Universities keep asking us for a remote camera for tiered lecture halls, so that one person at a desk can follow the lecturer. Please design a wall-mounted pan-tilt camera, complete: bracket, moving head, three-CCD camera and motor zoom lens. It pans 170° each way and tilts 35° up and 40° down, at 15°/s. It must stay where it points with the power off, and survive someone pushing the lens round by hand. The lens runs from 7 to 112 mm, F1.4 at the wide end, with a full picture on half-inch sensors. It focuses from 1.5 m and zooms end to end within 4 s. Iris, zoom and focus are all worked from the desk.

We get a patch of wall 200 mm wide and 300 mm high, with three cables coming out of a 40 mm conduit. Wherever it points, camera and lens stay within 750 mm of the wall. Keep the whole thing under 10 kg. Allow for 200 N on the bracket where the head stands, when somebody leans on it, and for another 1.1 kg riding with the camera. The desk gives the head 24 V and RS-485, and the camera gets 12 V on its own cable: 20 W in all. Use the half-inch bayonet (38 mm flange distance in air), a 1/4-20 tripod thread and M77 x 0.75 filters. It lives indoors, with chalk dust but no water.

We'd sell about 150 a year, built in lots of a few dozen. Build cost should stay near €4,000, and the sensor set and glass will eat much of that. We have the usual instrument maker's machine shop, sheet metal and finishing, and regular suppliers for castings, mouldings, printed parts, gears, springs, electronics and optics.

The designer's answer:

**What the hall asks of each axis**

The camera and lens come to about 2 kg, the cradle adds about 0.4 kg, and 1.1 kg may ride along. Tilt therefore moves 3.5 kg, or 34 N. Pan lifts nothing. It only has to start the mass: even 0.08 kg m² brought to 15°/s in 0.2 s takes 0.1 N m. Tilt sizes the drive, and pan gets the same worm, wheel, clutch and gearmotor because shared parts double the lots.

The bracket sees 200 N from a person, 89 N of its own weight and 11 N of extra load. I put all of it at the pan axis, 464 mm from the wall, which gives 139 N m.

**Letting the tail drop**

The camera is 124 mm long, and its lower rear corner lies 159 mm behind the tilt axis. At 35° up that corner sinks 79 mm below the axis. A plain box housing, 67 mm high and as long as this one, would force the load's centre up from 51 to about 115 mm above the axis. At 40° down that alone takes 34 × 0.115 × sin 40° = 2.5 N m, nearly the whole drive.

So the housing is a low fork, with a bridge over the column and a case on each side. The 70 mm camera drops between cases 73 mm apart.

The pan motor cannot lie in line with its worm, because it would fill that gap. A 1:1 toothed belt moves it out into the far case. The tilt motor has room, and drives its worm through a sleeve.

**Holding still without power, giving way to a hand**

A spur gearmotor with a brake would hold, but it adds a part that draws current whenever the head moves. A single-start worm with a 3.8° lead angle holds as long as friction stays above tan 3.82° = 0.067.

- **Speed:** 15°/s is 2.5 rpm, so 60 teeth ask 150 rpm of the worm.
- **Torque:** 0.2 N m × 60 × 0.3 efficiency = 3.6 N m. I rate tilt at 2.8, pan at 2.6 and both at 3.5 peak.
- **Balance:** with its centre 51 mm up and 60 mm fore or aft, the load needs 34 × 0.079 = 2.7 N m.

A worm that holds would also break when forced. The bronze wheel's web is therefore pinched between two spring-steel plates by a disc spring: 1400 N × 0.11 × 2 faces × 12 mm = 3.7 N m. The worm is case-hardened and polished. The wheel is hobbed straight and run in, and brass shims behind the carriers set the mesh.

The column turns on two 6002 bearings with centres 26.4 mm apart. Even 15 N m from an offset load and a hand on the lens would be about 570 N per bearing, far below what they bear.

**Stops and cables instead of endless turning**

The brief asks for 340° in all, so a slip ring buys nothing. Two 4 mm dowels at 26.5 mm radius meet at 171.3°. Pegs stop tilt at 37° up and 42° down. Slotted optical switches give home and limits.

The camera cable and remote lead hang in a free loop of 690 mm behind the camera. The loop reaches about 330 mm back from the pan axis, which is why the axis stands 464 mm out. The head's supply and bus pass up the hollow spindle as two twisted pairs. Motor leads cross the bridge in a trough that keeps them off the wheel.

**A bracket that hides its cables**

A cast arm would need a pattern, and a tube gives the cables no easy way in and out. A folded 2 mm steel trough with a steel shelf welded on top gives both. Without help from the shelf, the trough sees about 20 MPa at its root.

The 4 mm wall plate is the weaker piece. The shelf meets it 135 mm below the upper anchors, and without a brace the plate would bend to 627 N × 135 mm / 400 mm³ = 212 MPa, close to S235's yield of 235. A 3 mm brace carries the pull up towards those anchors. Each upper M8 anchor takes about 310 N.

**Three rings on one barrel**

Iris, zoom and focus rings each have 115 teeth and a 20-tooth pinion on a small gearmotor: 0.06 N m × 115/20 × 0.85 = 0.29 N m. A potentiometer on a second pinion reads each ring. Each motor pinion slips at 0.09 N m, or 0.44 N m at the ring, so end stops and hands do no harm.

Face cams push the glass cells along straight slots. Two coil springs keep the pins on one flank, so play does not reach the picture. The lens plate is steel, which keeps the focus gears on their pillars in mesh when the clutch slips.

**Making 150 a year**

The cost aim rules out dies and moulds for this volume.

- **Housing, base, adapter, cheeks, worm carriers, camera frame, rear panel and keel:** milled 6061. Pocket corners have cutter radii, and both tilt bearing seats are reamed in line.
- **Column, barrel, rings, cams and cells:** turned 6061, with the fits that must run true cut in one chucking.
- **Spindle and tilt shaft:** turned C45.
- **Covers, vanes and plates:** laser-cut sheet, bent where needed. Foot and platform are laser-cut 6061, then drilled.
- **Lens drive case and hood:** printed in PA12, so bosses, posts and hook cost no extra pieces.

Motors, bearings, belt, disc springs, switches, potentiometers, diaphragm, glass and the prism set with its signal boards are bought.

**Putting it together and getting back in**

The bracket is welded and coated first. Column, bearings and spindle go onto the base, then the housing, the pan drive and its clutch. The tilt worm unit follows, then bridge lid, cradle, shaft and tilt clutch. The control board and side covers close the head. The lens is built forward from its mount, turned 60° into the bayonet and locked by a cone-point screw.

On site, the head bolts to the shelf with four M5 screws, and the camera then sits on its 1/4-20 screw. Removing one side cover opens the control board, and the other opens the tilt clutch and both motors.

**Check against the brief**

- **Pan and tilt range:** met, with the stops beyond both ends: 171.3° for 170°, 37° for 35° and 42° for 40°. The free cable loop is to be tried over the whole range.
- **Speed of 15°/s:** to be tested under full load.
- **Holding with power off:** to be tested; it rests on friction in the greased worm.
- **Forced by hand:** to be tested. The clutch slips only 0.2 N m above peak drive, so each must be set by torque. After a slip the head has to home again. At an end stop the pins or pegs take the push, not the clutch; their hold in the aluminium has still to be worked out.
- **Extra 1.1 kg:** met for the fixing, whose two threads see about 11 N × 58 mm / 3.5 mm = 180 N and hold over 2 kN each; the drive and the cord's catch are to be tested. A clamp that works loose would drop the load on whoever sits below, so two M4 threads, 4 mm deep, in the top of the front frame take it on a plate up to 42 mm wide. A third thread beside them holds a 2 mm steel cord as a second hold. Cord, grip and screw are to come in the box but are not in the model yet; the cord is to be drawn up to less than 20 mm of slack. The tilt drive has 2.8 N m for the 2.7 N m that it takes with the common centre at the lens axis's height and 60 mm fore or aft. A load on top of the camera has to sit closer in: its centre at most 50 mm above the camera and 30 mm fore or aft of its screws. At 35° up it then takes 11 × 0.139 = 1.5 N m, and the rest 23 × 0.046 = 1.1 N m even with its centre 20 mm behind the tilt axis: 2.6 N m in all.
- **200 N on the bracket:** met for strength, as the plate stays below yield even without the brace, at 212 of 235 MPa; its steadiness at full zoom is to be tested.
- **Wall patch:** met, 150 x 250 mm of 200 x 300. The 46 mm opening clears the 40 mm conduit.
- **Reach:** met, about 665 mm of 750 with the hood tilted down.
- **Mass:** not shown yet. I estimate 9.1 kg of the 10 before cables, 4.6 of it the bracket's welded steel, so a complete set must be weighed.
- **Power:** about 12 W for the head and 8 W for the camera, with nothing to spare; to be measured. At peak it is missed: two head motors at 0.35 A and the camera at 0.7 A take 24 × 0.7 + 12 × 0.7 = 25 W. The control board must cap the motors' joint current, which is not in the model yet.
- **Desk control:** 24 V and RS-485 enter at the base, and the head's control board passes lens commands to the board that drives the three rings; to be tested.
- **Zoom time:** 120° at 35°/s is 3.4 s; to be tested. The steep wide end of the cam asks an estimated 0.31 to 0.38 N m for a moment, above the 0.28 N m rating. That is within the drive's 0.4 N m peak; if the zoom still stalls or runs late, the cam needs a flatter run there, or the ring a stronger motor.
- **Focus from 1.5 m, 7 to 112 mm, F1.4:** laid out to first order (focus from 1.3 m); to be tested.
- **Full picture on half-inch sensors:** missed. The focus group's 35 mm clear aperture covers an estimated 50 to 60% of the diagonal. The lens needs a full optical prescription, with cells, cams and barrel to suit, before release; the model has none of this yet.
- **Tripod and filter threads:** met.
- **Bayonet:** laid out for 38 mm in air; the fit of its lugs is to be tested.
- **Chalk dust:** covers, shielded bearings and a 0.5 mm gap under the column; to be tested.
- **Cost:** not costed; the €4,000 has to be checked with suppliers' prices, sensor set and glass first. The shared drives and the lack of moulds and dies serve it.

Two more points stay open. The straight-hobbed wheel touches its worm on a small area until run in, so its wear needs a life test. And 0.03 mm of play at the wheel is about 0.1°, or 3% of the picture's width at 112 mm. Closer shimming must reduce it, or the buyer must be asked whether it will do.

design.py (build123d, millimetres) builds the pieces and their assembly, and ends with product, the parts list, where each made piece names the folder of its shop programs. Its other words: bodies: what moves as one, the first standing still; joins: how the copies of a body hold; joints: a tree, each at 0 in the pose drawn; couples: gears, screws, belts and cables; followers: pushed along until they touch; springs: their two ends; cables: drawn only; order: each copy with the way it comes from, and how far; show: about six seconds of the product at work; stands: false if it is held, hung or bolted down; mounted: what a wall, door or bench holds; carries: the load of its use; yearly: how many are made in a year; spec: the ratings, loads, sizes and flows of such a product; drives: what moves each axis; tools: tool points with their payload. Part 1 of 4:

FILE: design.py
"""Wall-mounted pan-tilt lecture hall camera: steel bracket, worm-driven head, three-CCD camera and motor zoom lens."""

from functools import cache
from math import acos, asin, atan, atan2, cos, degrees, dist, hypot, pi, radians, sin, sqrt, tan
from typing import NamedTuple

from build123d import *


UP, DOWN, FRONT, BACK, FAR, NEAR = (0, 0, 1), (0, 0, -1), (1, 0, 0), (-1, 0, 0), (0, 1, 0), (0, -1, 0)
PITCH = {1.6: 0.35, 2: 0.4, 2.5: 0.45, 3: 0.5, 4: 0.7, 5: 0.8, 8: 1.25}
ON_BASE = (Align.CENTER, Align.CENTER, Align.MIN)

# ---- Wall bracket (x from the wall, z from the plate's lower edge)
PLATE_W, PLATE_H, PLATE_T = 150, 250, 4
ANCHORS = [(y, z) for y in (-62, 62) for z in (14, 236)]
ANCHOR_OUT, ANCHOR_L = 28, 60  # length in the wall
WALL_HOLE_D, WALL_HOLE_Z = 46, 178
ARM_W = 100  # width
ARM_T, ARM_R, ARM_RISE, ARM_ROOT_Z, ARM_L = 2, 2, 20.5, 12, 560
SHELF_Z, KINK_X, TIP_X, LIP_L, LIP_ANGLE = 221, 325, 531, 18, 70
SHELF_EDGE = 0.3  # chamfer along the top of the shelf's sides and on the end of its lip
CABLE_SLOT, CABLE_SLOTS_AT = (54, 28), (113, 296)  # along the shelf's slope
REMOTE_D, REMOTE_AT, REMOTE_HOLE_D, CAMERA_CABLE_D = 4, (14, 18), 8, 7
BRACE_T, BRACE_Z, BRACE_END_X = 3, 215, 168
GUARD_T, GUARD_R, GUARD_RISE, GUARD_AT = 1, 10, 23, (200, 50)
GUARD_EDGE = [(204, 173), (313, 174), (394, 182), (407, 175), (443, 175), (472, 179)]
GUARD_SEAM, SCORE = [GUARD_EDGE[1], (272, 119)], (0.15, 0.3)  # the lap on its near side is a scored line
TAPE_T = 0.05

# ---- Foot and base
PAN_X = 464
FOOT_L, FOOT_W, FOOT_T, FOOT_SCREW_Y = 112, 100, 8, 42.5
ADAPTER_W, ADAPTER_T, ADAPTER_WINDOW = 96, 12, (68, 56)
HEAD_SCREWS = [(x, y) for x in (-46, 46) for y in (-20, 20)]  # a straight driver passes the tilt housing
CABLE_CLIP_T, CABLE_CLIP_W, CABLE_CLIP_Z = 0.8, 9, 4
BASE_W, BASE_H, BASE_TOP, BASE_WALL, BASE_POST, SOCKET_Z = 74, 28, 5, 4, 12, 13
BASE_SCREWS = [(x, y) for x in (-30.5, 30.5) for y in (-30.5, 30.5)]
BOARD_T = 1.6
INLET_SIZE, INLET_X, INLET_LIFT = (48, 44), -6, 3
INLET_HOLES = [(x, y) for x in (-20, 20) for y in (-18, 18)]

# ---- Worm drive and slip clutch, alike for pan and tilt
MODULE, WHEEL_TEETH, WHEEL_W, BACKLASH = 0.6, 60, 6, 0.03
WORM_D, WORM_L, WORM_CENTRES = 9, 12, 22.54
LEAD_ANGLE = degrees(asin(MODULE / WORM_D))
WORM_LEAD = pi * MODULE / cos(radians(LEAD_ANGLE))
WORM_NECK_D, WORM_JOURNAL_D, WORM_SHOULDER, WORM_SPAN, WORM_NOSE, WORM_TAIL = 6.6, 5, 11.5, 12.5, 20, 22
CLIP_D, CLIP_T = 3.2, 0.6  # DIN 6799 clip
FINE_NUT = (5, 0.5, 8, 2.5)  # ISO 4035 as thread, pitch, across flats and height
CARRIER_L, CARRIER_W, CARRIER_BACK, CARRIER_GAP, CARRIER_SCREW_X = 31, 15.4, 12.45, 6.8, 6
MOTOR_LUG_T, MOTOR_LUG_W, COUPLING_GAP = 3, 24, 7.9
MESH_SHIM = 0.5  # behind each carrier, picked from 0.3 to 0.7 to set the backlash once the mesh is run in
SEAT_D, SEAT_PLAY, SEAT_FLAT = 15, 0.04, 6.5
CLUTCH_D, WHEEL_WEB, WHEEL_RECESS_D, CLUTCH_PLATE_T = 31.5, 3, 32, 2
CLUTCH_SPRING = (31.5, 16.3, 1.25, 2.15, 1.7)  # DIN 2093 B as outside, bore, thickness, free and fitted height: 1400 N
END_THREAD, END_SHANK, END_FLANGE, END_BORE, END_TAKE_UP = 10, 12.5, 2, 6.5, 0.5
CLUTCH_TOP = WHEEL_WEB / 2 + CLUTCH_PLATE_T
CLUTCH_DEPTH = CLUTCH_TOP + CLUTCH_SPRING[4]
MOTOR_D, MOTOR_L, MOTOR_CAP, MOTOR_BOSS_D, MOTOR_SCREW_R, MOTOR_TAP = 22, 49, (15, 5), 11, 9, 5.2
MOTOR_SHAFT_D, MOTOR_SHAFT_L, MOTOR_FLAT = 4, 10, 1.5
BELT_PITCH, BELT_TEETH, BELT_W, BELT_T, PULLEY_TEETH, PULLEY_W, WORM_PULLEY_W = 2, 48, 4, 0.7, 16, 6, 5
PULLEY_R = PULLEY_TEETH * BELT_PITCH / (2 * pi) - 0.25
BELT_CENTRES = (BELT_TEETH - PULLEY_TEETH) * BELT_PITCH / 2
COUPLING_D, COUPLING_L, COUPLING_SCREWS_Z = 10, 11.5, (2.5, 8.5)
SWITCH_R, SWITCH_BEAM, SWITCH_EARS, VANE_T, VANE_R = 20, 4.5, 5, 1, 21.5
# Bearings as bore, outside, width, flange, flange's width
PAN_BEARING, WORM_BEARING = (15, 32, 9), (5, 13, 4, 15, 1)
FAR_BEARING, NEAR_BEARING = (15, 24, 5, 26, 1.1), (10, 19, 5, 21, 1)
GRIP, BOND_GAP = 0.01, 0.03  # holes for pressed rings and m6 dowels are reamed under; room round bonded shafts

# ---- Column and pan axis (z from the housing's underside)
COLUMN_D, COLUMN_H, COLUMN_PILOT = 65, 53, 0.5
COLUMN_ROOM_D, COLUMN_SKIRT_D, COLUMN_LIP_D = 52, 59, 28
PAN_WHEEL_Z, SPACER_L, SPACER_D = 9.7, 8.7, 19.5
COLUMN_Z = COLUMN_PILOT - COLUMN_H
PAN_VANE_Z = PAN_WHEEL_Z - CLUTCH_DEPTH - SPACER_L - VANE_T
UPPER_BEARING_Z = PAN_VANE_Z - SPACER_L - PAN_BEARING[2]
LOWER_BEARING_Z = UPPER_BEARING_Z - 2 * SPACER_L - PAN_BEARING[2]
PAN_SWITCH_Z = PAN_VANE_Z + VANE_T / 2 - SWITCH_BEAM
SPINDLE_FLANGE, SPINDLE_PILOT_D, SPINDLE_BORE, SPINDLE_SCREW_R = (35, 3), 20, END_THREAD - 1, 14
SPINDLE_Z = -COLUMN_H - BASE_TOP - SPINDLE_FLANGE[1]
RETAINER_D, RETAINER_T, RETAINER_SCREW_R = 47, 1.5, 20
COLUMN_SCREW_R, COLUMN_SCREW_ANGLES, COLUMN_SCREW_Z = 29, (30, 180, 330), 3.5
PAN_STOP_R, PAN_PIN_D, PAN_PIN_L, PAN_PIN_OUT, PAN_SWITCH_ANGLES = 26.5, 4, 8, 2.8, (246, 294)
PAN_RANGE = 170  # the stop pins meet at 171.3

# ---- Tilt housing: a bridge over the column with a case on each side
HOUSING_BACK, HOUSING_FRONT, NEAR_H = -80, 31, 42
FORK_Y, NEAR_Y, FAR_Y, FAR_H, RIM, COVER_T = 36.5, -54, 68, 67, 2, 2
BRIDGE_BACK, BRIDGE_STEP, BRIDGE_STEP_H, BRIDGE_H, LID_T = -34, -26.5, 9, 17.5, 1
NEAR_FLOOR, FAR_FLOOR, MOTOR_FLOOR = -39.5, 44, 38.5
NEAR_COVER_SCREWS = [(-38.5, 39), (-25, 39), (-11.5, 39), (-76.5, 3.5), (27.5, 3.5)]
FAR_COVER_SCREWS = [(-76.5, 32.5), (27, 4), (27, 63)]
LID_SCREWS = [(28.6, -6), (28.6, 6)]
NEAR_DUCT, FAR_DUCT, PAN_SWITCH_DUCT, LENS_SOCKET_AT = (-18.5, 9), (23.5, 12.5), (0, -22.5), (54, 22)
NEAR_DUCT_D, FAR_DUCT_D, SWITCH_DUCT_D, TROUGH_X, TROUGH_W, TROUGH_Y, TROUGH_Z = 11, 7, 6, 24, 4.6, 21.5, 11
CONTROL_SIZE, CONTROL_AT, CONTROL_LIFT = (51, 32), (-51.5, 19), 1.5
CONTROL_HOLES = [(-21.5, 12), (21.5, 12), (21.5, -12), (-15, -12)]
TILT_X, TILT_Z, TILT_WHEEL_Y, SHIM_T = 4, 29, 51.7, 2
FAR_SEAT_Y = TILT_WHEEL_Y - CLUTCH_DEPTH - SHIM_T - FAR_BEARING[4]
MOTOR_X, PAN_MOTOR_Z, MOTOR_PLATE_T = -28.5, 13.7, 1.5
PAN_MOTOR_Y = WORM_CENTRES + sqrt(BELT_CENTRES**2 - (PAN_MOTOR_Z - PAN_WHEEL_Z) ** 2)
MOTORS = [(PAN_MOTOR_Y, PAN_MOTOR_Z), (TILT_WHEEL_Y, TILT_Z + WORM_CENTRES)]
MOTOR_FOOT_W, MOTOR_FOOT_END, MOTOR_FOOT_SCREWS, MOTOR_SLIDE = 14, -3, (-18, -8), (-3, 0.5)
TILT_POSE, TILT_UP, TILT_DOWN, OVERRUN = 7, 35, 40, 2
TILT_SWITCH_ANGLES, TILT_VANE_ANGLE = (195, 280), 240
TILT_VANE_Y = NEAR_FLOOR - SWITCH_BEAM + VANE_T / 2

# ---- Cradle (x along the lens and z up, from the tilt axis)
SHAFT_D, SHAFT_COLLAR_D = 12, 17.5
CHEEK_L, CHEEK_R, CHEEK_T, CHEEK_SCREW_X, CHEEK_SLIT = 30, 10, 9, 10, (2, 4)
PEG_X, PEG_D, PEG_L = 19, 5, 12
PLATFORM_BACK, PLATFORM_FRONT, PLATFORM_W, PLATFORM_T = -98, 22, 70, 5
PLATFORM_NOTCH, DRIVER_HOLE_D = (-42, -26, 5), 10  # the notches clear the corners of the bridge
CHEEK_Y = (PLATFORM_W - CHEEK_T) / 2
TRIPOD_X, STEADY_X = -70, (-92, -58)
TRIPOD_THREAD = (6.35, 1.27)  # 1/4-20 UNC camera foot

# ---- Camera (z along the optical axis from its front face, y up, x to the far side)
CAMERA_W, CAMERA_H, CAMERA_L, CAMERA_R, CAMERA_X = 70, 72, 124, 3, -35
SKIN_T, SEAM_Y, SIDE_SCREW_Y, FRAME_L, FRAME_EDGE, BEZEL_L, BEZEL_STEP = 0.8, -26, 21, 12, 1, 5, 0.5
FRAME_SPIGOT, FRAME_WALL, CAMERA_ROOM, LIGHT_D, PANEL_T, PANEL_WALL = 7, 6, (58, 56), 26, 7, 3
LOAD_SCREWS_X, LOAD_Z = (-14, 14, 28), -(BEZEL_L + FRAME_L) / 2  # on top of the front frame: two for an extra load, the last for its steel cord
KEEL_W, KEEL_T, KEEL_SCREW_X, SKIN_SCREW_X, BOTTOM_SCREWS_Z = 54, 7, 20, 24, (-72, -110)
KEEL_Y = -CAMERA_H / 2 + SKIN_T
STACK_Z, STACK_SIZE, STACK_STEP = -81, (56, 50), 10
STACK_HOLES = [(x, y) for x in (-23, 23) for y in (-21, 21)]
BNC_AT, BNC_THREAD = [(-20, 22), (0, 22), (20, 22)], (9.525, 0.794)  # 3/8-32 UNEF
CAMERA_SOCKETS_AT = [(-14, -18), (14, -18), (-14, 4)]
SOCKET_THREAD, SOCKET_FLANGE, SOCKET_NOSE = 12, 2, 7  # M12 x 1 round connector
MOUNT_D, MOUNT_L, MOUNT_SCREW_R = 68, 8, 27
LUG_D, SPIGOT_D, LUG_T, LIP_T, BAYONET_TURN, INDEX_OUT = 36, 32, 4, 2.5, 60, 2.5  # half-inch bayonet
FLANGE_FOCAL, FILTER_T, FILTER_INDEX, PRISM_INDEX = 38, 3, 1.5, 1.6  # the bayonet's 38 is a length in air
PRISM_BACK = -FRAME_WALL - PRISM_INDEX * (FLANGE_FOCAL - MOUNT_L - FRAME_WALL + FILTER_T - FILTER_T / FILTER_INDEX)
PRISM_SCREW_X, FRAME_PINS, SMALL_PIN = 19, [(20.5, 7.5), (-20.5, -7.5)], (2.5, 12)

# ---- Lens (z as for the camera)
RING_D, RING_BORE, RING_SPIGOT_D, BARREL_D, BARREL_BORE, BARREL_THREAD = 66, 58, 62, 52, 46, 50
RING_TEETH, PINION_TEETH, GEAR_W, PINION_L, PINION_HUB_D = 115, 20, 3, 7, 9
GEAR_CENTRES = MODULE * (RING_TEETH + PINION_TEETH) / 2 + 0.25  # opened for the rings' play and the plates' tolerance
GEAR_Z = {"iris": 58.7, "zoom": 62.7, "focus": 104.2}
SLIP_SPRING = (10, 5.2, 0.4, 0.7, 0.58)  # DIN 2093 B, 130 N
LENS_PLATE_T, BARREL_Z, LENS_SCREW_R, PILLAR_L = 1.5, 52, 29.5, 40
LENS_PLATES_Z = (BARREL_Z, BARREL_Z + LENS_PLATE_T + PILLAR_L)
PILLARS, SERVO_SCREW_R, POT_BUSH, POT_NUT = [(-55, 27), (-55, -14)], 4.5, 5.5, (6, 0.75, 10, 3)
# Three gearmotors, then three potentiometers: ring, plate and angle
SERVOS = {"iris motor": ("iris", 0, 159.5), "zoom motor": ("zoom", 0, 179), "focus motor": ("focus", 1, 196), "iris pot": ("iris", 0, 140), "zoom pot": ("zoom", 0, 198.5), "focus pot": ("focus", 1, 170)}
BARREL_END, BARREL_THREAD_L, BARREL_FLANGE, BARREL_LAND = 142.5, 7, (57, 59, 60.5), (37, 57.6, 58.8)  # diameter, from and to
IRIS_RING_Z, ZOOM_RING_Z, FOCUS_RING_Z, RING_SPIGOT_L = (53.6, 61.9), (62.1, 103.3), (103.5, 136.8), 5.7
ZOOM_CAM_Z, FOCUS_CAM_Z, RING_SCREWS_Z = (BARREL_FLANGE[2], 124.3), (128.5, BARREL_END), (76, 132.5)
IRIS_PIN_Z, IRIS_RANGE, RING_RANGE = 55.7, 30, 60
CELL_L, CELL_WELL, CELL_LIP, CELL_PIN_Z, PIN_D, CAM_PIN_R, CAM_PIN_L = 14, (40, 4.8), 1, 2.7, 3, 20.2, 8
# Each cell: its pins' z at tele and infinity, their angle, the way that its spring pushes, and the radius at the ends of its track
CELLS = {"compensator": (63.2, 90, 1, 2), "variator": (87.6, 90, -1, 4), "focus group": (131.5, 0, 1, 2)}
ZOOM_RATIO, ZOOM_EASE, COMPENSATOR_THROW, FOCUS_STROKE = 16, 0.4, 62.5, 6  # 7 to 112 mm, 1.3 m to infinity
BIAS_SPRINGS = {"Compensator spring": (0.8, 2, 24, 39.5), "Variator spring": (1.15, 3, 74, 38.2)}  # wire, coils, free length and outside diameter
# Groups of index 1.8 as focal length, diameter, clear aperture, rim, and the radii of back and front (0 is flat, hollow is negative)
GLASSES = {
    "Front glass": (180, 72, 68, 3.5, 0, 144), "Focus glass": (120, 38, 35, 3.3, 0, 96), "Variator glass": (-10, 38, 20, 7.9, -16.2, -16.2),
    "Compensator glass": (-32, 38, 20, 3.5, 0, -25.6), "Front relay glass": (42, 48, 40, 4.6, 0, 33.6), "Rear relay glass": (49, 36, 34, 2.5, 0, 39.2),
}
FRONT_RELAY_Z, RELAY_CELL_Z, RELAY_CELL_D, RELAY_THREAD, RELAY_LIP, TOMMY_Z = 33.5, (12, 31), 44, (46, 0.75), 1.5, 18.6
THROAT_D, THROAT_L, THROAT_MOUTH_D = 25, 1.5, 31  # the bore of the bayonet flares to pass the F1.4 cone
GRIP_Z, TICK, TICK_STEP = (116, 133), (1, 0.3, 3), 10  # a tick's width, depth and length
FRONT_Z, FRONT_D, FRONT_L, FRONT_FLARE, FRONT_GLASS_Z, RETAINER_L = 137, 82, 24, 13, 14, 2.8  # hood seat of 82
FILTER_THREAD, HOOD_GROOVE_D, HOOD_LIP_D = (77, 0.75), 80.4, 80.6  # M77 x 0.75 filter, whose ring passes the hood's lip
HOOD_Z, HOOD_RING, HOOD_ROOT_D, HOOD_D, HOOD_L, HOOD_RIM, HOOD_WALL, HOOD_BOSS_R = 151, (86, 8), 91, 119, 44, 7, 2, 46
CASE_Z, CASE_TOP, CASE_BOTTOM, CASE_WALL = (22, 114), 36, -40, 2
CASE_SEAM, CASE_PAD = (2.5, 0.5, 0.4), (8, 1.5, 6)  # from each end, width and depth; the pad under the front
CASE_OUT, CASE_STEP, CASE_NECK, CASE_LIPS, CASE_PLAY = -74, -57.5, -23, (-14, -29), 0.3
LENS_BOARD_SIZE, LENS_BOARD_AT, LENS_BOARD_LIFT = (72, 52), (62, 7), 5
LENS_BOARD_HOLES = [(x, y) for x in (-31, 31) for y in (-21, 21)]
LEAD_D, LEAD_X, LEAD_EXIT_Z = 3.4, -65, 48
HOOK_AT, HOOK_D, HOOK_L = (-32, 90), 6, 9  # the spare lead hangs on it

# ---- Places
FOOT_Z = SHELF_Z + ADAPTER_T
BASE = Pos(PAN_X, 0, FOOT_Z + FOOT_T)
HEAD = BASE * Pos(0, 0, BASE_H + COLUMN_H)
COLUMN = HEAD * Pos(0, 0, COLUMN_Z)
TILT = HEAD * Pos(TILT_X, 0, TILT_Z) * Rot(0, TILT_POSE, 0)
OPTIC = TILT * Pos(CAMERA_X, 0, CHEEK_R + PLATFORM_T + CAMERA_H / 2) * Plane.YZ.location
SHELF_ROOT_Z = SHELF_Z - (KINK_X - PLATE_T) * tan(radians(ARM_RISE))
SLOPE = Pos(PLATE_T, 0, SHELF_ROOT_Z) * Rot(0, -ARM_RISE, 0)


# ---- Drawing aids
def polar(r, angle, centre=(0, 0)):
    return centre[0] + r * cos(radians(angle)), centre[1] + r * sin(radians(angle))


def turned(point, angle, centre=(0, 0)):
    """A point of a plane, turned about the origin and then moved to centre."""
    return polar(hypot(*point), degrees(atan2(point[1], point[0])) + angle, centre)


def facing(point, way, x=None):
    """The place at point whose z axis runs along way."""
    return Plane(origin=point, z_dir=way, x_dir=x or (FAR if abs(way[0]) > 0.9 else Vector(FAR).cross(Vector(way)) if abs(way[1]) < 0.9 else FRONT)).location


def outline(points, r=0):
    """A polygon; r, or a point's third number, rounds its corners."""
    corners = [(p[0], p[1], p[2] if len(p) > 2 else r) for p in points]
    if sum(a[0] * b[1] - b[0] * a[1] for a, b in zip(corners, corners[1:] + corners[:1])) < 0:
        corners.reverse()
    with BuildSketch() as sketch:
        Polygon(*[c[:2] for c in corners], align=None)
        for x, y, radius in corners:
            if radius:
                fillet(sketch.vertices().sort_by_distance((x, y, 0))[0], radius)
    return sketch.sketch


def oblong(x0, x1, y0, y1, r=0):
    return outline([(x0, y0), (x1, y0), (x1, y1), (x0, y1)], r)


def centred(w, h, r=0):
    return oblong(-w / 2, w / 2, -h / 2, h / 2, r)


def disc(d, bore=0, at=(0, 0), flat=None):
    """A circle with a bore, which may have a flat toward +x."""
    with BuildSketch() as sketch:
        with Locations(at):
            Circle(d / 2)
            if bore:
                Circle(bore / 2, mode=Mode.SUBTRACT)
        if flat:
            add(oblong(flat, bore / 2 + 0.5, -bore / 3, bore / 3))
    return sketch.sketch


def across(y):
    """The plane of x and z at y."""
    return Plane.XZ.offset(-y)


def broken(points, edge=0.3):
    """A turned section of (r, z) with its square outer corners chamfered; a point's third number is its own chamfer."""
    area = sum(a[0] * b[1] - b[0] * a[1] for a, b in zip(points, points[1:] + points[:1]))
    out = []
    for a, b, c in zip(points[-1:] + points, points, points[1:] + points[:1]):
        before, after, size = dist(a[:2], b[:2]), dist(b[:2], c[:2]), b[2] if len(b) > 2 else edge
        bend = ((b[0] - a[0]) * (c[1] - b[1]) - (b[1] - a[1]) * (c[0] - b[0])) / before / after
        if b[0] and size and bend * area / abs(area) > 0.99 and min(before, after) > 1.5 * size:
            out += [tuple(b[i] + (p[i] - b[i]) * size / length for i in (0, 1)) for p, length in ((a, before), (c, after))]
        else:
            out.append(b[:2])
    return out


def sleeve(bore, d, length, edge=0.3):
    return broken([(bore / 2, 0), (d / 2, 0), (d / 2, length), (bore / 2, length)], edge)


def spin(section):
    """Revolves a section of (r, z) about z."""
    revolve(Plane.XZ * outline(section), Axis.Z)


def bent(path, t, r):
    """The section of a sheet whose outer face follows path, which turns right at each bend."""
    inner = []
    for k, p in enumerate(path):
        ways = [(Vector(*b) - Vector(*a)).normalized() for a, b in zip(path[max(k - 1, 0) : k + 1], path[max(k, 1) : k + 2])]
        mean = sum(ways, Vector()).normalized()
        inner.append((p[0] + mean.Y * t / mean.dot(ways[0]), p[1] - mean.X * t / mean.dot(ways[0])))
    with_radius = lambda line, radius: [line[0], *[(*p, radius) for p in line[1:-1]], line[-1]]
    return outline(with_radius(path, r + t) + with_radius(inner, r)[::-1])


def channel(width, height):
    """The outer face of a U that stands on its web."""
    return [(width / 2, height), (width / 2, 0), (-width / 2, 0), (-width / 2, height)]


class Holes(NamedTuple):
    """Like holes: their mouths, the way they are drilled, their size (a thread's major) and depth."""

    at: list
    way: tuple
    d: float
    depth: float
    kind: str = "clear"  # or "tap", "ream"
    blind: bool = False
    sink: float = 0  # countersink
    cbore: tuple = ()  # counterbore's diameter and depth
    fine: float = 0  # pitch, if not coarse

    @property
    def pitch(self):
        return self.fine or PITCH[self.d]

    @property
    def pilot(self):
        """Diameter and depth of the drill that goes first."""
        if self.kind == "tap":
            return round((self.d - self.pitch) * 20) / 20, self.depth + 3 * self.pitch * self.blind
        if self.kind == "ream":
            return round((self.d - 0.18) * 20) / 20, self.depth + self.blind
        return self.d, self.depth

    def mouths(self, deeper=0):
        """A place at each mouth, looking out of the hole."""
        return [facing(Vector(p) + Vector(self.way) * deeper, tuple(-Vector(self.way))) for p in self.at]


def drill(*groups):
    for holes in groups:
        r, (core, deep) = holes.d / 2, holes.pilot
        section = [(0, 0), (r, 0)]
        if holes.sink:
            section = [(0, 0), (holes.sink / 2, 0), (r, r - holes.sink / 2)]
        if holes.cbore:
            section = [(0, 0), (holes.cbore[0] / 2, 0), (holes.cbore[0] / 2, -holes.cbore[1]), (r, -holes.cbore[1])]
        section.append((r, -holes.depth))
        if holes.blind and holes.kind != "clear":
            section += [(core / 2, -holes.depth), (core / 2, -deep)]
        section.append((0, -deep - holes.blind * core / 2 / tan(radians(59))))
        with BuildPart(mode=Mode.PRIVATE) as tool:
            spin(section)
        with Locations(*holes.mouths()):
            add(tool.part, mode=Mode.SUBTRACT)


def on_top(points, z):
    return [(x, y, z) for x, y in points]


def on_side(points, y):
    return [(x, y, z) for x, z in points]


def circle_of(r, count, start=0):
    return [polar(r, start + 360 * k / count) for k in range(count)]


@cache
def gear(teeth, helix=0.0):
    """Involute teeth of 20 degrees, the first on +x."""
    r = MODULE * teeth / 2 / cos(radians(helix))
    pressure = atan(tan(radians(20)) / cos(radians(helix)))
    base, root, tip = r * cos(pressure), r - 1.25 * MODULE, r + MODULE
    involute = lambda a: tan(a) - a
    half = lambda at: degrees(pi / 2 / teeth - BACKLASH / 2 / r + involute(pressure) - involute(acos(min(base / at, 1))))
    with BuildSketch() as sketch:
        with BuildLine():
            for k in range(teeth):
                a, b = 360 * k / teeth, 360 * (k + 1) / teeth
                ThreePointArc(*[polar(at, a - half(at)) for at in (root, r, tip)])
                Line(polar(tip, a - half(tip)), polar(tip, a + half(tip)))
                ThreePointArc(*[polar(at, a + half(at)) for at in (tip, r, root)])
                Line(polar(root, a + half(root)), polar(root, b - half(root)))
        make_face()
    return sketch.sketch


def tip_d(teeth, helix=0.0):
    return MODULE * (teeth / cos(radians(helix)) + 2)


def cut_teeth(teeth, z, width):
    """Cuts spur teeth into a blank."""
    with BuildSketch(mode=Mode.PRIVATE) as gaps:
        Circle(tip_d(teeth) / 2 + 1)
        add(gear(teeth), mode=Mode.SUBTRACT)
    extrude(Pos(0, 0, z) * gaps.sketch, width, dir=UP, mode=Mode.SUBTRACT)


# ---- Wall bracket
def wall_plate_flat():
    with BuildSketch() as sketch:
        add(oblong(-PLATE_W / 2, PLATE_W / 2, 0, PLATE_H, 5))
        with Locations(*ANCHORS):
            Circle(4.5, mode=Mode.SUBTRACT)
        with Locations((0, WALL_HOLE_Z)):
            Circle(WALL_HOLE_D / 2, mode=Mode.SUBTRACT)
    return sketch.sketch


def make_wall_plate():
    with BuildPart() as part:
        extrude(wall_plate_flat(), PLATE_T)
    return part.part


def arm_side():
    """The top edge of the arm's flanges from root to tip, along the web and square to it."""
    rise, bend = radians(ARM_RISE), ARM_R + ARM_T
    depth = (SHELF_ROOT_Z - ARM_ROOT_Z) * cos(rise) - ARM_T
    kink = turned((KINK_X + ARM_T * tan(rise / 2) - PLATE_T, SHELF_Z - ARM_T - ARM_ROOT_Z), -ARM_RISE)[0]
    return [(bend * tan(rise), bend), (depth * tan(rise), depth), (kink, depth), (ARM_L, depth - (ARM_L - kink) * tan(rise))]


def guard_side():
    bend = GUARD_R + GUARD_T
    edge = [turned((x - GUARD_AT[0], z - GUARD_AT[1]), -GUARD_RISE) for x, z in GUARD_EDGE]
    return [(edge[0][0] - (edge[0][1] - bend) * tan(radians(GUARD_RISE)), bend), *edge]


def trough(side, width, t, r):
    """A U of sheet whose flanges end at the edge side."""
    extrude(Plane.YZ * bent(channel(width, max(p[1] for p in side) + 1), t, r), side[-1][0] + 1, dir=FRONT)
    extrude(Plane.XZ * outline([(side[0][0], -1), *side, (side[-1][0], -1)]), width, both=True, mode=Mode.INTERSECT)


def make_arm():
    with BuildPart() as part:
        trough(arm_side(), ARM_W, ARM_T, ARM_R)
    return part.part


GUARD_W = ARM_W + 2 * (GUARD_T + TAPE_T)


def guard_seam():
    return [turned((x - GUARD_AT[0], z - GUARD_AT[1]), -GUARD_RISE) for x, z in GUARD_SEAM]


def make_guard():
    (x0, z0), (x1, z1) = guard_seam()
    with BuildPart() as part:
        trough(guard_side(), GUARD_W, GUARD_T, GUARD_R)
        with BuildSketch(across(-GUARD_W / 2)):
            SlotCenterPoint(((x0 + x1) / 2, (z0 + z1) / 2), (x1, z1), SCORE[0])
        extrude(amount=-SCORE[1], mode=Mode.SUBTRACT)
    return part.part


# The shelf's top face, from the pan axis
SHELF_PATH = [(PLATE_T - PAN_X, SHELF_ROOT_Z - SHELF_Z), (KINK_X - PAN_X, 0), (TIP_X - PAN_X, 0), polar(LIP_L, -LIP_ANGLE, (TIP_X - PAN_X, 0))]
CLINCH_HOLES = Holes(on_top(HEAD_SCREWS, 0), DOWN, 6.4, ARM_T)


def shelf_openings():
    """Cable ways in the shelf's slope, from its root."""
    with BuildSketch() as sketch:
        with Locations(*[(x, 0) for x in CABLE_SLOTS_AT]):
            SlotOverall(*CABLE_SLOT)
        with Locations(REMOTE_AT):
            Circle(REMOTE_HOLE_D / 2)
    return sketch.sketch


def make_shelf():
    with BuildPart() as part:
        extrude(Plane.XZ * bent(SHELF_PATH, ARM_T, ARM_R), ARM_W / 2, both=True)
        sides, end = part.edges().group_by(Axis.Z)[-1].filter_by(Axis.X), part.faces().sort_by(Axis.X)[-1].edges().filter_by(Axis.Y)
        chamfer([*sides, *end], SHELF_EDGE)
        extrude(Pos(-PAN_X, 0, -SHELF_Z) * SLOPE * shelf_openings(), ARM_T + 1, both=True, mode=Mode.SUBTRACT)
        drill(CLINCH_HOLES)
    return part.part


BRACE_RUN = BRACE_END_X - PLATE_T
BRACE_DROP = BRACE_Z - SHELF_ROOT_Z - BRACE_RUN * tan(radians(ARM_RISE))


def brace_flat():
    return oblong(0, hypot(BRACE_RUN, BRACE_DROP), -PLATE_W / 2 + 1, PLATE_W / 2 - 1, 2)


def make_brace():
    with BuildPart() as part:
        extrude(brace_flat(), BRACE_T)
    return part.part


# ---- Foot and base
FOOT_SCREWS = [(0, -FOOT_SCREW_Y), (0, FOOT_SCREW_Y)]
INLET_SCREWS = [(INLET_X + x, y) for x, y in INLET_HOLES]
ADAPTER_HOLES = [Holes(on_top(HEAD_SCREWS, ADAPTER_T), DOWN, 5.5, ADAPTER_T), Holes(on_top(FOOT_SCREWS, ADAPTER_T), DOWN, 4, ADAPTER_T, "tap")]
FOOT_HOLES = [
    Holes(on_top(FOOT_SCREWS, FOOT_T), DOWN, 4.5, FOOT_T),
    Holes(on_top(HEAD_SCREWS, FOOT_T), DOWN, 5.5, FOOT_T, cbore=(10, 5.5)),
    Holes(on_top(BASE_SCREWS, FOOT_T), DOWN, 4, FOOT_T, "tap"),
    Holes(on_top(INLET_SCREWS, FOOT_T), DOWN, 3, FOOT_T, "tap"),
    Holes([(FOOT_L / 2, 0, CABLE_CLIP_Z)], BACK, 3, 6.5, "tap", True),
]


def adapter_outline():
    return centred(FOOT_L, ADAPTER_W, 3)


def adapter_window():
    return centred(*ADAPTER_WINDOW, 7)


def make_adapter():
    with BuildPart() as part:
        extrude(adapter_outline(), ADAPTER_T)
        extrude(adapter_window(), ADAPTER_T, mode=Mode.SUBTRACT)
        drill(*ADAPTER_HOLES)
    return part.part


def foot_flat():
    return centred(FOOT_L, FOOT_W, 3)


def make_foot():
    with BuildPart() as part:
        extrude(foot_flat(), FOOT_T)
        drill(*FOOT_HOLES)
    return part.part


SPINDLE_SCREWS = circle_of(SPINDLE_SCREW_R, 4, 45)
BASE_ROOM_H = BASE_H - BASE_TOP
BASE_HOLES = [
    Holes(on_top(BASE_SCREWS, BASE_H), DOWN, 4.5, BASE_H),
    Holes([(0, 0, BASE_H)], DOWN, SPINDLE_PILOT_D, BASE_TOP, "ream"),
    Holes(on_top(SPINDLE_SCREWS, BASE_H), DOWN, 3, BASE_TOP, "tap"),
    Holes([(-PAN_STOP_R, 0, BASE_H)], DOWN, PAN_PIN_D - GRIP, BASE_TOP, "ream"),
]
BASE_SOCKET_HOLE = Holes([(BASE_W / 2, 0, SOCKET_Z)], BACK, SOCKET_THREAD, BASE_WALL, "tap", fine=1)


def base_outline():
    return centred(BASE_W, BASE_W, 3)


def base_room():
    wall, post = BASE_W / 2 - BASE_WALL, BASE_W / 2 - BASE_POST
    return outline([(*turned(p, 90 * k), r) for k in range(4) for p, r in (((wall, post), 4.5), ((post, post), 3), ((post, wall), 4.5))])


def make_base():
    with BuildPart() as part:
        extrude(base_outline(), BASE_H)
        extrude(base_room(), BASE_ROOM_H, mode=Mode.SUBTRACT)
        drill(*BASE_HOLES, BASE_SOCKET_HOLE)
    return part.part


# ---- Pan axis
SEAT_R = (SEAT_D - SEAT_PLAY) / 2
END_TAP = END_SHANK + 2


def seat_end(z):
    """The end of a shaft that takes a clutch: tapped M10 x 1 for the end screw."""
    return [(SEAT_R, z), (END_THREAD / 2, z), (END_THREAD / 2, z - END_TAP, 0), (END_THREAD / 2 - 0.5, z - END_TAP, 0), (END_THREAD / 2 - 0.5, z - END_TAP - 3, 0)]


SPINDLE_L = PAN_WHEEL_Z + CLUTCH_TOP - END_TAKE_UP - SPINDLE_Z
SPINDLE_FLAT_Z = PAN_VANE_Z - 1 - SPINDLE_Z
SPINDLE_SEAT = (LOWER_BEARING_Z - SPINDLE_Z, UPPER_BEARING_Z + PAN_BEARING[2] - SPINDLE_Z)
SPINDLE_SECTION = broken([
    (SPINDLE_BORE / 2, 0, 0.8), (SPINDLE_FLANGE[0] / 2, 0), (SPINDLE_FLANGE[0] / 2, SPINDLE_FLANGE[1]), (SPINDLE_PILOT_D / 2 - 0.02, SPINDLE_FLANGE[1]), (SPINDLE_PILOT_D / 2 - 0.02, SPINDLE_SEAT[0]),
    (SEAT_D / 2, SPINDLE_SEAT[0]), (SEAT_D / 2, SPINDLE_SEAT[1]), (SEAT_R, SPINDLE_SEAT[1] + 0.5), *seat_end(SPINDLE_L)[:-1],
])
SPINDLE_HOLES = Holes(on_top(SPINDLE_SCREWS, 0), UP, 3.4, SPINDLE_FLANGE[1])


def mill_flat(x, z0, z1):
    """A flat toward +x on a shaft."""
    extrude(Pos(0, 0, z0) * oblong(x, x + 5, -8, 8), z1 - z0, mode=Mode.SUBTRACT)


def make_spindle():
    with BuildPart() as part:
        spin(SPINDLE_SECTION)
        mill_flat(SEAT_FLAT, SPINDLE_FLAT_Z, SPINDLE_L)
        drill(SPINDLE_HOLES)
    return part.part


def switch_screws(angles, centre=(0, 0)):
    return [turned((SWITCH_R, y), a, centre) for a in angles for y in (-SWITCH_EARS, SWITCH_EARS)]


COLUMN_SCREWS = [polar(COLUMN_SCREW_R, a) for a in COLUMN_SCREW_ANGLES]
RETAINER_SCREWS = circle_of(RETAINER_SCREW_R, 3, 60)
COLUMN_SKIRT, COLUMN_SEAT, COLUMN_FLOOR = LOWER_BEARING_Z - COLUMN_Z, UPPER_BEARING_Z + PAN_BEARING[2] - COLUMN_Z, PAN_SWITCH_Z - COLUMN_Z
COLUMN_SECTION = broken([
    (COLUMN_D / 2, 0, 0.5), (COLUMN_D / 2, COLUMN_H), (COLUMN_ROOM_D / 2, COLUMN_H), (COLUMN_ROOM_D / 2, COLUMN_FLOOR), (COLUMN_LIP_D / 2, COLUMN_FLOOR), (COLUMN_LIP_D / 2, COLUMN_SEAT),
    (PAN_BEARING[1] / 2, COLUMN_SEAT), (PAN_BEARING[1] / 2, COLUMN_SKIRT, 0.5), (COLUMN_SKIRT_D / 2, COLUMN_SKIRT), (COLUMN_SKIRT_D / 2, 0),
])
COLUMN_HOLES = [
    Holes(on_top(COLUMN_SCREWS, COLUMN_H), DOWN, 3, 8.5, "tap", True),
    Holes(on_top(switch_screws(PAN_SWITCH_ANGLES), COLUMN_FLOOR), DOWN, 2, 4.5, "tap", True),
    Holes(on_top(RETAINER_SCREWS, COLUMN_SKIRT), UP, 3, 8, "tap", True),
    Holes([(PAN_STOP_R, 0, COLUMN_SKIRT)], UP, PAN_PIN_D - GRIP, PAN_PIN_L - PAN_PIN_OUT, "ream", True),
]


def make_column():
    with BuildPart() as part:
        spin(COLUMN_SECTION)
        drill(*COLUMN_HOLES)
    return part.part


SPACER_SECTION = sleeve(SEAT_D + 0.1, SPACER_D, SPACER_L)
OUTER_SPACER_SECTION = sleeve(COLUMN_LIP_D, PAN_BEARING[1] - 0.1, 2 * SPACER_L)


def make_inner_spacer():
    with BuildPart() as part:
        spin(SPACER_SECTION)
    return part.part


def make_outer_spacer():
    with BuildPart() as part:
        spin(OUTER_SPACER_SECTION)
    return part.part


def pierced(blank, d, points):
    with BuildSketch() as sketch:
        add(blank)
        with Locations(*points):
            Circle(d / 2, mode=Mode.SUBTRACT)
    return sketch.sketch


def retainer_flat():
    return pierced(disc(RETAINER_D, COLUMN_LIP_D), 3.4, RETAINER_SCREWS)


def make_bearing_retainer():
    with BuildPart() as part:
        extrude(retainer_flat(), RETAINER_T)
    return part.part


def vane_flat(hub, angle, spread):
    """A hub with a finger that breaks the light of the slotted switches."""
    with BuildSketch() as sketch:
        add(outline([polar(9, angle - spread), (*polar(VANE_R, angle - spread), 1), polar(VANE_R, angle), (*polar(VANE_R, angle + spread), 1), polar(9, angle + spread)]))
        add(hub)
    return sketch.sketch


def keyed_disc(d):
    return disc(d, SEAT_D + 0.1, flat=SEAT_FLAT + 0.1)


def pan_vane_flat():
    """It darkens a switch over the last 35 degrees before each stop; the controller homes on that edge."""
    return vane_flat(keyed_disc(22), 90, 20)


def make_pan_vane():
    with BuildPart() as part:
        extrude(pan_vane_flat(), VANE_T)
    return part.part


def tilt_vane_flat():
    """It darkens a switch from 2 degrees before each end of the range; its screw sets it."""
    return vane_flat(disc(20, 4.3), TILT_VANE_ANGLE, 7)


def make_tilt_vane():
    with BuildPart() as part:
        extrude(tilt_vane_flat(), VANE_T)
    return part.part


# ---- Worm drive
def make_clutch_plate():
    with BuildPart() as part:
        extrude(keyed_disc(CLUTCH_D), CLUTCH_PLATE_T)
    return part.part


END_RELIEF = (END_THREAD - 1.4, 2)
END_SCREW_SECTION = broken([
    (END_BORE / 2, -END_SHANK), (END_THREAD / 2, -END_SHANK, 0.7), (END_THREAD / 2, -END_RELIEF[1], 0), (END_RELIEF[0] / 2, -END_RELIEF[1]), (END_RELIEF[0] / 2, 0),
    (CLUTCH_D / 2, 0), (CLUTCH_D / 2, END_FLANGE), (END_BORE / 2, END_FLANGE),
])
END_SCREW_HOLES = Holes(on_top(circle_of(11, 2, 90), END_FLANGE), DOWN, 3, END_FLANGE)  # for a pin spanner


def make_end_screw():
    """It stands clear of the shaft's end: it is turned until the clutch slips at its torque, and locked with threadlocker."""
    with BuildPart() as part:
        spin(END_SCREW_SECTION)
        drill(END_SCREW_HOLES)
    return part.part


def wheel_side(side):
    """Bore and recess; a clutch plate lies on the web."""
    return [(SEAT_D / 2, side * WHEEL_WEB / 2), (WHEEL_RECESS_D / 2, side * WHEEL_WEB / 2), (WHEEL_RECESS_D / 2, side * WHEEL_W / 2, 0.2)]


WHEEL_TIP_R = tip_d(WHEEL_TEETH, LEAD_ANGLE) / 2
WHEEL_SECTION = broken([*wheel_side(-1), (WHEEL_TIP_R, -WHEEL_W / 2, 0), (WHEEL_TIP_R, WHEEL_W / 2, 0), *wheel_side(1)[::-1]])
WHEEL_LEAD = pi * MODULE * WHEEL_TEETH / sin(radians(LEAD_ANGLE))


def make_worm_wheel():
    """Hobbed straight across and then run in against its hard worm, in place of a plunge-hobbed throat."""
    twist = 360 * WHEEL_W / 2 / WHEEL_LEAD
    with BuildPart() as part:
        loft([Pos(0, 0, side * WHEEL_W / 2) * Rot(0, 0, side * twist) * gear(WHEEL_TEETH, LEAD_ANGLE) for side in (-1, 1)], ruled=True)
        lower, upper = ([p for p in WHEEL_SECTION if p[0] < WHEEL_TIP_R and p[1] * side > 0] for side in (-1, 1))
        revolve(Plane.XZ * outline([(0, -WHEEL_W / 2), *lower[::-1], *upper[::-1], (0, WHEEL_W / 2)]), Axis.Z, mode=Mode.SUBTRACT)
    return part.part


WORM_TIP_R, WORM_ROOT_R = WORM_D / 2 + MODULE, WORM_D / 2 - 1.25 * MODULE
WORM_ROOT_W = WORM_LEAD / 2 - 2.5 * MODULE * tan(radians(20))
CLIP_Z = WORM_SPAN + WORM_BEARING[2]
CLIP_GROOVE = (-CLIP_Z - CLIP_T, 0.05 - CLIP_Z)
TAIL_Z = CLIP_Z + CLIP_T + 0.7
NOSE_RELIEF = (FINE_NUT[0] - 0.8, CLIP_Z - 0.8, CLIP_Z + 0.2)


def worm_half(side):
    return [(WORM_TIP_R, side * WORM_L / 2, 0.7), (WORM_NECK_D / 2, side * WORM_L / 2), (WORM_NECK_D / 2, side * WORM_SHOULDER), (WORM_JOURNAL_D / 2, side * WORM_SHOULDER)]


def neck(d, root, z0, z1):
    """A square groove in a turned section."""
    return [(d / 2, z0, 0), (root / 2, z0), (root / 2, z1), (d / 2, z1, 0)]


# The shoulders stand clear: the nut on the nose draws both bearings against the clip and their flanges onto the carrier, so no end float is left
WORM_SECTION = broken([
    (0, -WORM_TAIL), (MOTOR_SHAFT_D / 2, -WORM_TAIL), (MOTOR_SHAFT_D / 2, -TAIL_Z), (WORM_JOURNAL_D / 2, -TAIL_Z, 0), *neck(WORM_JOURNAL_D, CLIP_D, *CLIP_GROOVE), *worm_half(-1)[::-1],
    *worm_half(1), *neck(WORM_JOURNAL_D, *NOSE_RELIEF), (WORM_JOURNAL_D / 2, WORM_NOSE, 0.4), (0, WORM_NOSE),
])


def make_worm():
    """One right-handed start; at z = 0 its groove looks along +x. Its hard flanks are polished in place of thread grinding."""
    r = WORM_TIP_R + 0.1
    wide = WORM_ROOT_W / 2 + (r - WORM_ROOT_R) * tan(radians(20))
    with BuildPart(mode=Mode.PRIVATE) as turn:
        sweep(Plane.XZ * outline([(WORM_ROOT_R, -WORM_ROOT_W / 2), (r, -wide), (r, wide), (WORM_ROOT_R, WORM_ROOT_W / 2)]), Edge.make_helix(WORM_LEAD, WORM_LEAD, WORM_D / 2), is_frenet=True)
    with BuildPart() as part:
        spin(WORM_SECTION)
        for k in range(-4, 4):
            with Locations((0, 0, k * WORM_LEAD)):
                add(turn.part, mode=Mode.SUBTRACT)
        mill_flat(MOTOR_FLAT, -WORM_TAIL, -TAIL_Z)
    return part.part


# The carrier lies with the worm along x, its back toward +y and the wheel's axis along z
CARRIER_FOOT = CARRIER_BACK - MESH_SHIM
CARRIER_HOLES = [
    Holes([(CARRIER_L / 2, 0, 0)], BACK, WORM_BEARING[1] - GRIP, CARRIER_L, "ream"),
    Holes([(x, CARRIER_FOOT, 0) for x in (-CARRIER_SCREW_X, CARRIER_SCREW_X)], NEAR, 3, CARRIER_FOOT - CARRIER_GAP, "tap"),
]


def carrier_outline():
    end, toe = CARRIER_L / 2, -CARRIER_W / 2
    return outline([(-end, toe), (-WORM_SPAN, toe), (-WORM_SPAN, CARRIER_GAP, 2.2), (WORM_SPAN, CARRIER_GAP, 2.2), (WORM_SPAN, toe), (end, toe), (end, CARRIER_FOOT, 1), (-end, CARRIER_FOOT, 1)])


def make_worm_carrier():
    with BuildPart() as part:
        extrude(carrier_outline(), CARRIER_W / 2, both=True)
        drill(*CARRIER_HOLES)
    return part.part


MOTOR_LUG_X = MOTOR_X - TILT_X
TILT_CARRIER_HOLES = [
    Holes([(MOTOR_LUG_X + MOTOR_LUG_T, 0, 0)], BACK, MOTOR_BOSS_D, MOTOR_LUG_T, "ream"),
    Holes([(MOTOR_LUG_X, 0, z) for z in (-MOTOR_SCREW_R, MOTOR_SCREW_R)], FRONT, 2.4, MOTOR_LUG_T),
]
TILT_CARRIER_GAPS = [(-WORM_SPAN, WORM_SPAN, CARRIER_GAP), (MOTOR_LUG_X + MOTOR_LUG_T, -CARRIER_L / 2, COUPLING_GAP)]  # from, to and floor


def tilt_carrier_plan():
    half = [(CARRIER_L / 2, CARRIER_W / 2, 1), (MOTOR_LUG_X + MOTOR_LUG_T, CARRIER_W / 2, 3.2), (MOTOR_LUG_X + MOTOR_LUG_T, MOTOR_LUG_W / 2, 0), (MOTOR_LUG_X, MOTOR_LUG_W / 2, 0)]
    return across(0) * outline(half + [(x, -z, r) for x, z, r in half[::-1]])


def make_tilt_carrier():
    """Its lug pilots the gearmotor in line with the bearing seats, so motor and worm are shimmed as one."""
    with BuildPart() as part:
        extrude(Pos(0, -CARRIER_W / 2, 0) * tilt_carrier_plan(), CARRIER_W / 2 + CARRIER_FOOT, dir=FAR)
        for start, end, floor in TILT_CARRIER_GAPS:
            extrude(oblong(start, end, -CARRIER_W, floor), MOTOR_LUG_W, both=True, mode=Mode.SUBTRACT)
        drill(*CARRIER_HOLES, *TILT_CARRIER_HOLES)
    return part.part


def mesh_shim_flat():
    """Forked, so that it is changed with the screws only slackened."""
    with BuildSketch() as sketch:
        add(centred(CARRIER_L - 2, CARRIER_W, 1))
        with Locations(*[(x, -CARRIER_W / 2) for x in (-CARRIER_SCREW_X, CARRIER_SCREW_X)]):
            SlotCenterToCenter(CARRIER_W, 3.6, rotation=90, mode=Mode.SUBTRACT)
    return sketch.sketch


def make_mesh_shim():
    with BuildPart() as part:
        extrude(mesh_shim_flat(), MESH_SHIM)
    return part.part


COUPLING_SECTION = sleeve(MOTOR_SHAFT_D, COUPLING_D, COUPLING_L)
COUPLING_HOLES = Holes([(COUPLING_D / 2, 0, z) for z in COUPLING_SCREWS_Z], BACK, 3, 3.7, "tap")


def make_coupling():
    with BuildPart() as part:
        spin(COUPLING_SECTION)
        drill(COUPLING_HOLES)
    return part.part


# The pan motor's plate stands on the floor of the far case, and slides there to tension the belt; its y is measured from the motor's axis
MOTOR_PLATE_EDGE = RIM + 2 * MOTOR_PLATE_T
MOTOR_FOOT_HOLES = Holes([(x, 0, RIM + MOTOR_PLATE_T) for x in MOTOR_FOOT_SCREWS], DOWN, 4.2, MOTOR_PLATE_T)  # for clinch nuts M3


def motor_plate_face():
    """The upright, in y and z."""
    face = oblong(-MOTOR_LUG_W / 2, MOTOR_LUG_W / 2, MOTOR_PLATE_EDGE, PAN_MOTOR_Z + 9, 1.5)
    return pierced(pierced(face, MOTOR_BOSS_D + 0.2, [(0, PAN_MOTOR_Z)]), 2.4, [(y, PAN_MOTOR_Z) for y in (-MOTOR_SCREW_R, MOTOR_SCREW_R)])


def make_motor_plate():
    with BuildPart() as part:
        extrude(Plane.YZ.offset(MOTOR_X) * motor_plate_face(), MOTOR_PLATE_T)
        extrude(Plane.XZ * bent([(MOTOR_FOOT_END, RIM), (MOTOR_X, RIM), (MOTOR_X, MOTOR_PLATE_EDGE + 1)], MOTOR_PLATE_T, MOTOR_PLATE_T), MOTOR_FOOT_W / 2, both=True)
        drill(MOTOR_FOOT_HOLES)
    return part.part


# ---- Tilt housing
TILT_AXIS = (TILT_X, TILT_Z)
PEGS = [turned((-PEG_X, CHEEK_R - PEG_D / 2), TILT_UP + OVERRUN, TILT_AXIS), turned((PEG_X, CHEEK_R - PEG_D / 2), -TILT_DOWN - OVERRUN, TILT_AXIS)]
CONTROL_SCREWS = [(CONTROL_AT[0] + x, CONTROL_AT[1] + z) for x, z in CONTROL_HOLES]
NEAR_WALL = -NEAR_FLOOR - FORK_Y

FAR_HOLES = [
    Holes(on_side([TILT_AXIS], FAR_SEAT_Y), NEAR, FAR_BEARING[1] - GRIP, FAR_SEAT_Y - WORM_CENTRES - CARRIER_BACK, "ream"),
    Holes(on_side([TILT_AXIS], -FORK_Y), NEAR, NEAR_BEARING[1] - GRIP, NEAR_WALL, "ream"),
    Holes(on_side(PEGS, FAR_FLOOR), NEAR, PEG_D - GRIP, FAR_FLOOR - FORK_Y, "ream"),
    Holes(on_side([(x, PAN_WHEEL_Z) for x in (-CARRIER_SCREW_X, CARRIER_SCREW_X)], FAR_FLOOR), NEAR, 3.4, FAR_FLOOR - WORM_CENTRES - CARRIER_BACK),
    Holes(on_side([FAR_DUCT], FAR_FLOOR), NEAR, FAR_DUCT_D, 18),
    Holes(on_side(FAR_COVER_SCREWS, FAR_Y), NEAR, 2, 5, "tap", True),
]
NEAR_HOLES = [
    Holes(on_side(NEAR_COVER_SCREWS, NEAR_Y), FAR, 2, 5, "tap", True),
    Holes(on_side(switch_screws(TILT_SWITCH_ANGLES, TILT_AXIS), NEAR_FLOOR), FAR, 2, NEAR_WALL + 1, "tap", True),
    Holes(on_side(CONTROL_SCREWS, NEAR_FLOOR), FAR, 2.5, NEAR_WALL + 1, "tap", True),
    Holes(on_side([NEAR_DUCT], NEAR_FLOOR), FAR, NEAR_DUCT_D, 19),
]
TOP_HOLES = [
    Holes(on_top(COLUMN_SCREWS, BRIDGE_H), DOWN, 3.4, BRIDGE_H, cbore=(6, BRIDGE_H - COLUMN_SCREW_Z)),
    Holes(on_top(LID_SCREWS, BRIDGE_H), DOWN, 2, 5, "tap", True),
    Holes([(*PAN_SWITCH_DUCT, RIM)], DOWN, SWITCH_DUCT_D, RIM),
    Holes([(TILT_X + x, TILT_WHEEL_Y, FAR_H) for x in (-CARRIER_SCREW_X, CARRIER_SCREW_X)], DOWN, 3.4, 3),
]
LENS_SOCKET_HOLE = Holes([(HOUSING_FRONT, *LENS_SOCKET_AT)], BACK, 8, 3, "tap", fine=1)
CEILING = TILT_Z + WORM_CENTRES + CARRIER_BACK


def near_outline():
    return outline([(HOUSING_BACK, 0), (HOUSING_FRONT, 0), (HOUSING_FRONT, NEAR_H, 6), (HOUSING_BACK, NEAR_H)], 2)


def far_outline():
    return outline([(HOUSING_BACK, 0), (HOUSING_FRONT, 0), (HOUSING_FRONT, FAR_H), (HOUSING_BACK, FAR_H)], 2)


def near_pockets():
    """Outline in x and z, and the y of top and floor: the board's room."""
    back, front, top = HOUSING_BACK + RIM, HOUSING_FRONT - RIM, NEAR_H - RIM
    room = outline([(back, RIM + 7), (back + 7, RIM), (front - 7, RIM), (front, RIM + 7), (front, top, 4), (-5, top), (-9, top - 4), (back, top - 4)], 3.2)
    return [(room, NEAR_Y, NEAR_FLOOR)]


def far_pockets():
    """The drives' room; the motors' bed; the clutch's recess; the belt's window."""
    back, front, r = HOUSING_BACK + RIM, HOUSING_FRONT - 3, 4.2
    rear_wall = [(back, CEILING), (back, 41), (back + 4.5, 36.5), (back + 4.5, 28.5), (back, 24), (back, RIM)]
    room = outline([*rear_wall, (front - 7, RIM), (front, RIM + 7), (front, CEILING - 7), (front - 7, CEILING)], r)
    bed = outline([*rear_wall, (MOTOR_X + 8.5, RIM), (MOTOR_X + 8.5, CEILING)], r)
    return [(room, FAR_Y, FAR_FLOOR), (bed, FAR_FLOOR, MOTOR_FLOOR), (disc(CLUTCH_D + 2, at=TILT_AXIS), FAR_FLOOR, FAR_SEAT_Y), (oblong(-26, -16, RIM, 19, r), FAR_FLOOR, 27)]


def motor_slots():
    """In the floor, for the screws of the motor plate."""
    with BuildSketch() as sketch:
        with Locations(*[(x, PAN_MOTOR_Y + sum(MOTOR_SLIDE) / 2) for x in MOTOR_FOOT_SCREWS]):
            SlotCenterToCenter(MOTOR_SLIDE[1] - MOTOR_SLIDE[0], 3.3, rotation=90)
    return sketch.sketch


def top_pockets():
    """Outline in x and y, and the z of top and floor: the step and the gap for the camera's tail, the pan gear's room, its well, and the trough that keeps the cables off the wheel."""
    back = WORM_CENTRES + CARRIER_BACK
    gears = outline([(-25.2, -27), (20.5, -27), (20.5, 13.2, 3), (27.5, 20.7), (27.5, back), (-25.2, back)], 6.5)
    half = TROUGH_W / 2
    trough = outline([(12, -TROUGH_Y - half), (TROUGH_X + half, -TROUGH_Y - half), (TROUGH_X + half, TROUGH_Y + half), (TROUGH_X - half, TROUGH_Y + half), (TROUGH_X - half, half - TROUGH_Y), (12, half - TROUGH_Y)], 2.1)
    return [
        (oblong(HOUSING_BACK - 12, BRIDGE_STEP, -FORK_Y, FORK_Y, 8.5), BRIDGE_H, BRIDGE_STEP_H),
        (oblong(HOUSING_BACK - 12, BRIDGE_BACK, -FORK_Y, FORK_Y, 8.5), BRIDGE_STEP_H, -1),
        (gears, BRIDGE_H, RIM),
        (disc(CLUTCH_D + 2), RIM, -1),
        (trough, BRIDGE_H, TROUGH_Z),
    ]


def column_pilot():
    return disc(COLUMN_D + 0.1)


def make_tilt_housing():
    with BuildPart() as part:
        extrude(across(NEAR_Y) * near_outline(), -NEAR_Y - FORK_Y, dir=FAR)
        extrude(across(FORK_Y) * far_outline(), FAR_Y - FORK_Y, dir=FAR)
        extrude(across(-FORK_Y) * outline([(HOUSING_BACK + 2, 0), (HOUSING_FRONT, 0, 2), (HOUSING_FRONT, BRIDGE_H), (HOUSING_BACK + 2, BRIDGE_H)]), 2 * FORK_Y, dir=FAR)
        for sketch, top, floor in near_pockets() + far_pockets():
            extrude(across(min(top, floor)) * sketch, abs(top - floor), dir=FAR, mode=Mode.SUBTRACT)
        for sketch, top, floor in top_pockets():
            extrude(Pos(0, 0, floor) * sketch, top - floor, dir=UP, mode=Mode.SUBTRACT)
        extrude(column_pilot(), COLUMN_PILOT, mode=Mode.SUBTRACT)
        extrude(motor_slots(), RIM, mode=Mode.SUBTRACT)
        drill(*FAR_HOLES, *NEAR_HOLES, *TOP_HOLES, LENS_SOCKET_HOLE)
    return part.part


NEAR_COVER_HOLES = Holes(on_top(NEAR_COVER_SCREWS, COVER_T), DOWN, 2.4, COVER_T, sink=4.5)
FAR_COVER_HOLES = Holes(on_top(FAR_COVER_SCREWS, 0), UP, 2.4, COVER_T, sink=4.5)


def make_near_cover():
    with BuildPart() as part:
        extrude(near_outline(), COVER_T)
        drill(NEAR_COVER_HOLES)
    return part.part


def make_far_cover():
    with BuildPart() as part:
        extrude(far_outline(), COVER_T)
        drill(FAR_COVER_HOLES)
    return part.part


def lid_flat():
    return pierced(oblong(BRIDGE_STEP + 0.5, HOUSING_FRONT, 0.3 - FORK_Y, FORK_Y - 0.3, 1), 2.4, LID_SCREWS)


def make_bridge_lid():
    with BuildPart() as part:
        extrude(lid_flat(), LID_T)
    return part.part


# ---- Tilt shaft and cradle; the shaft's z is the head's y
NEAR_BEARING_Y = NEAR_FLOOR - NEAR_BEARING[4]
FAR_BEARING_Y = FAR_SEAT_Y + FAR_BEARING[4]
SHAFT_END = TILT_WHEEL_Y + CLUTCH_TOP - END_TAKE_UP
SHAFT_START, SHAFT_FLAT_Z = TILT_VANE_Y, FAR_BEARING_Y + SHIM_T
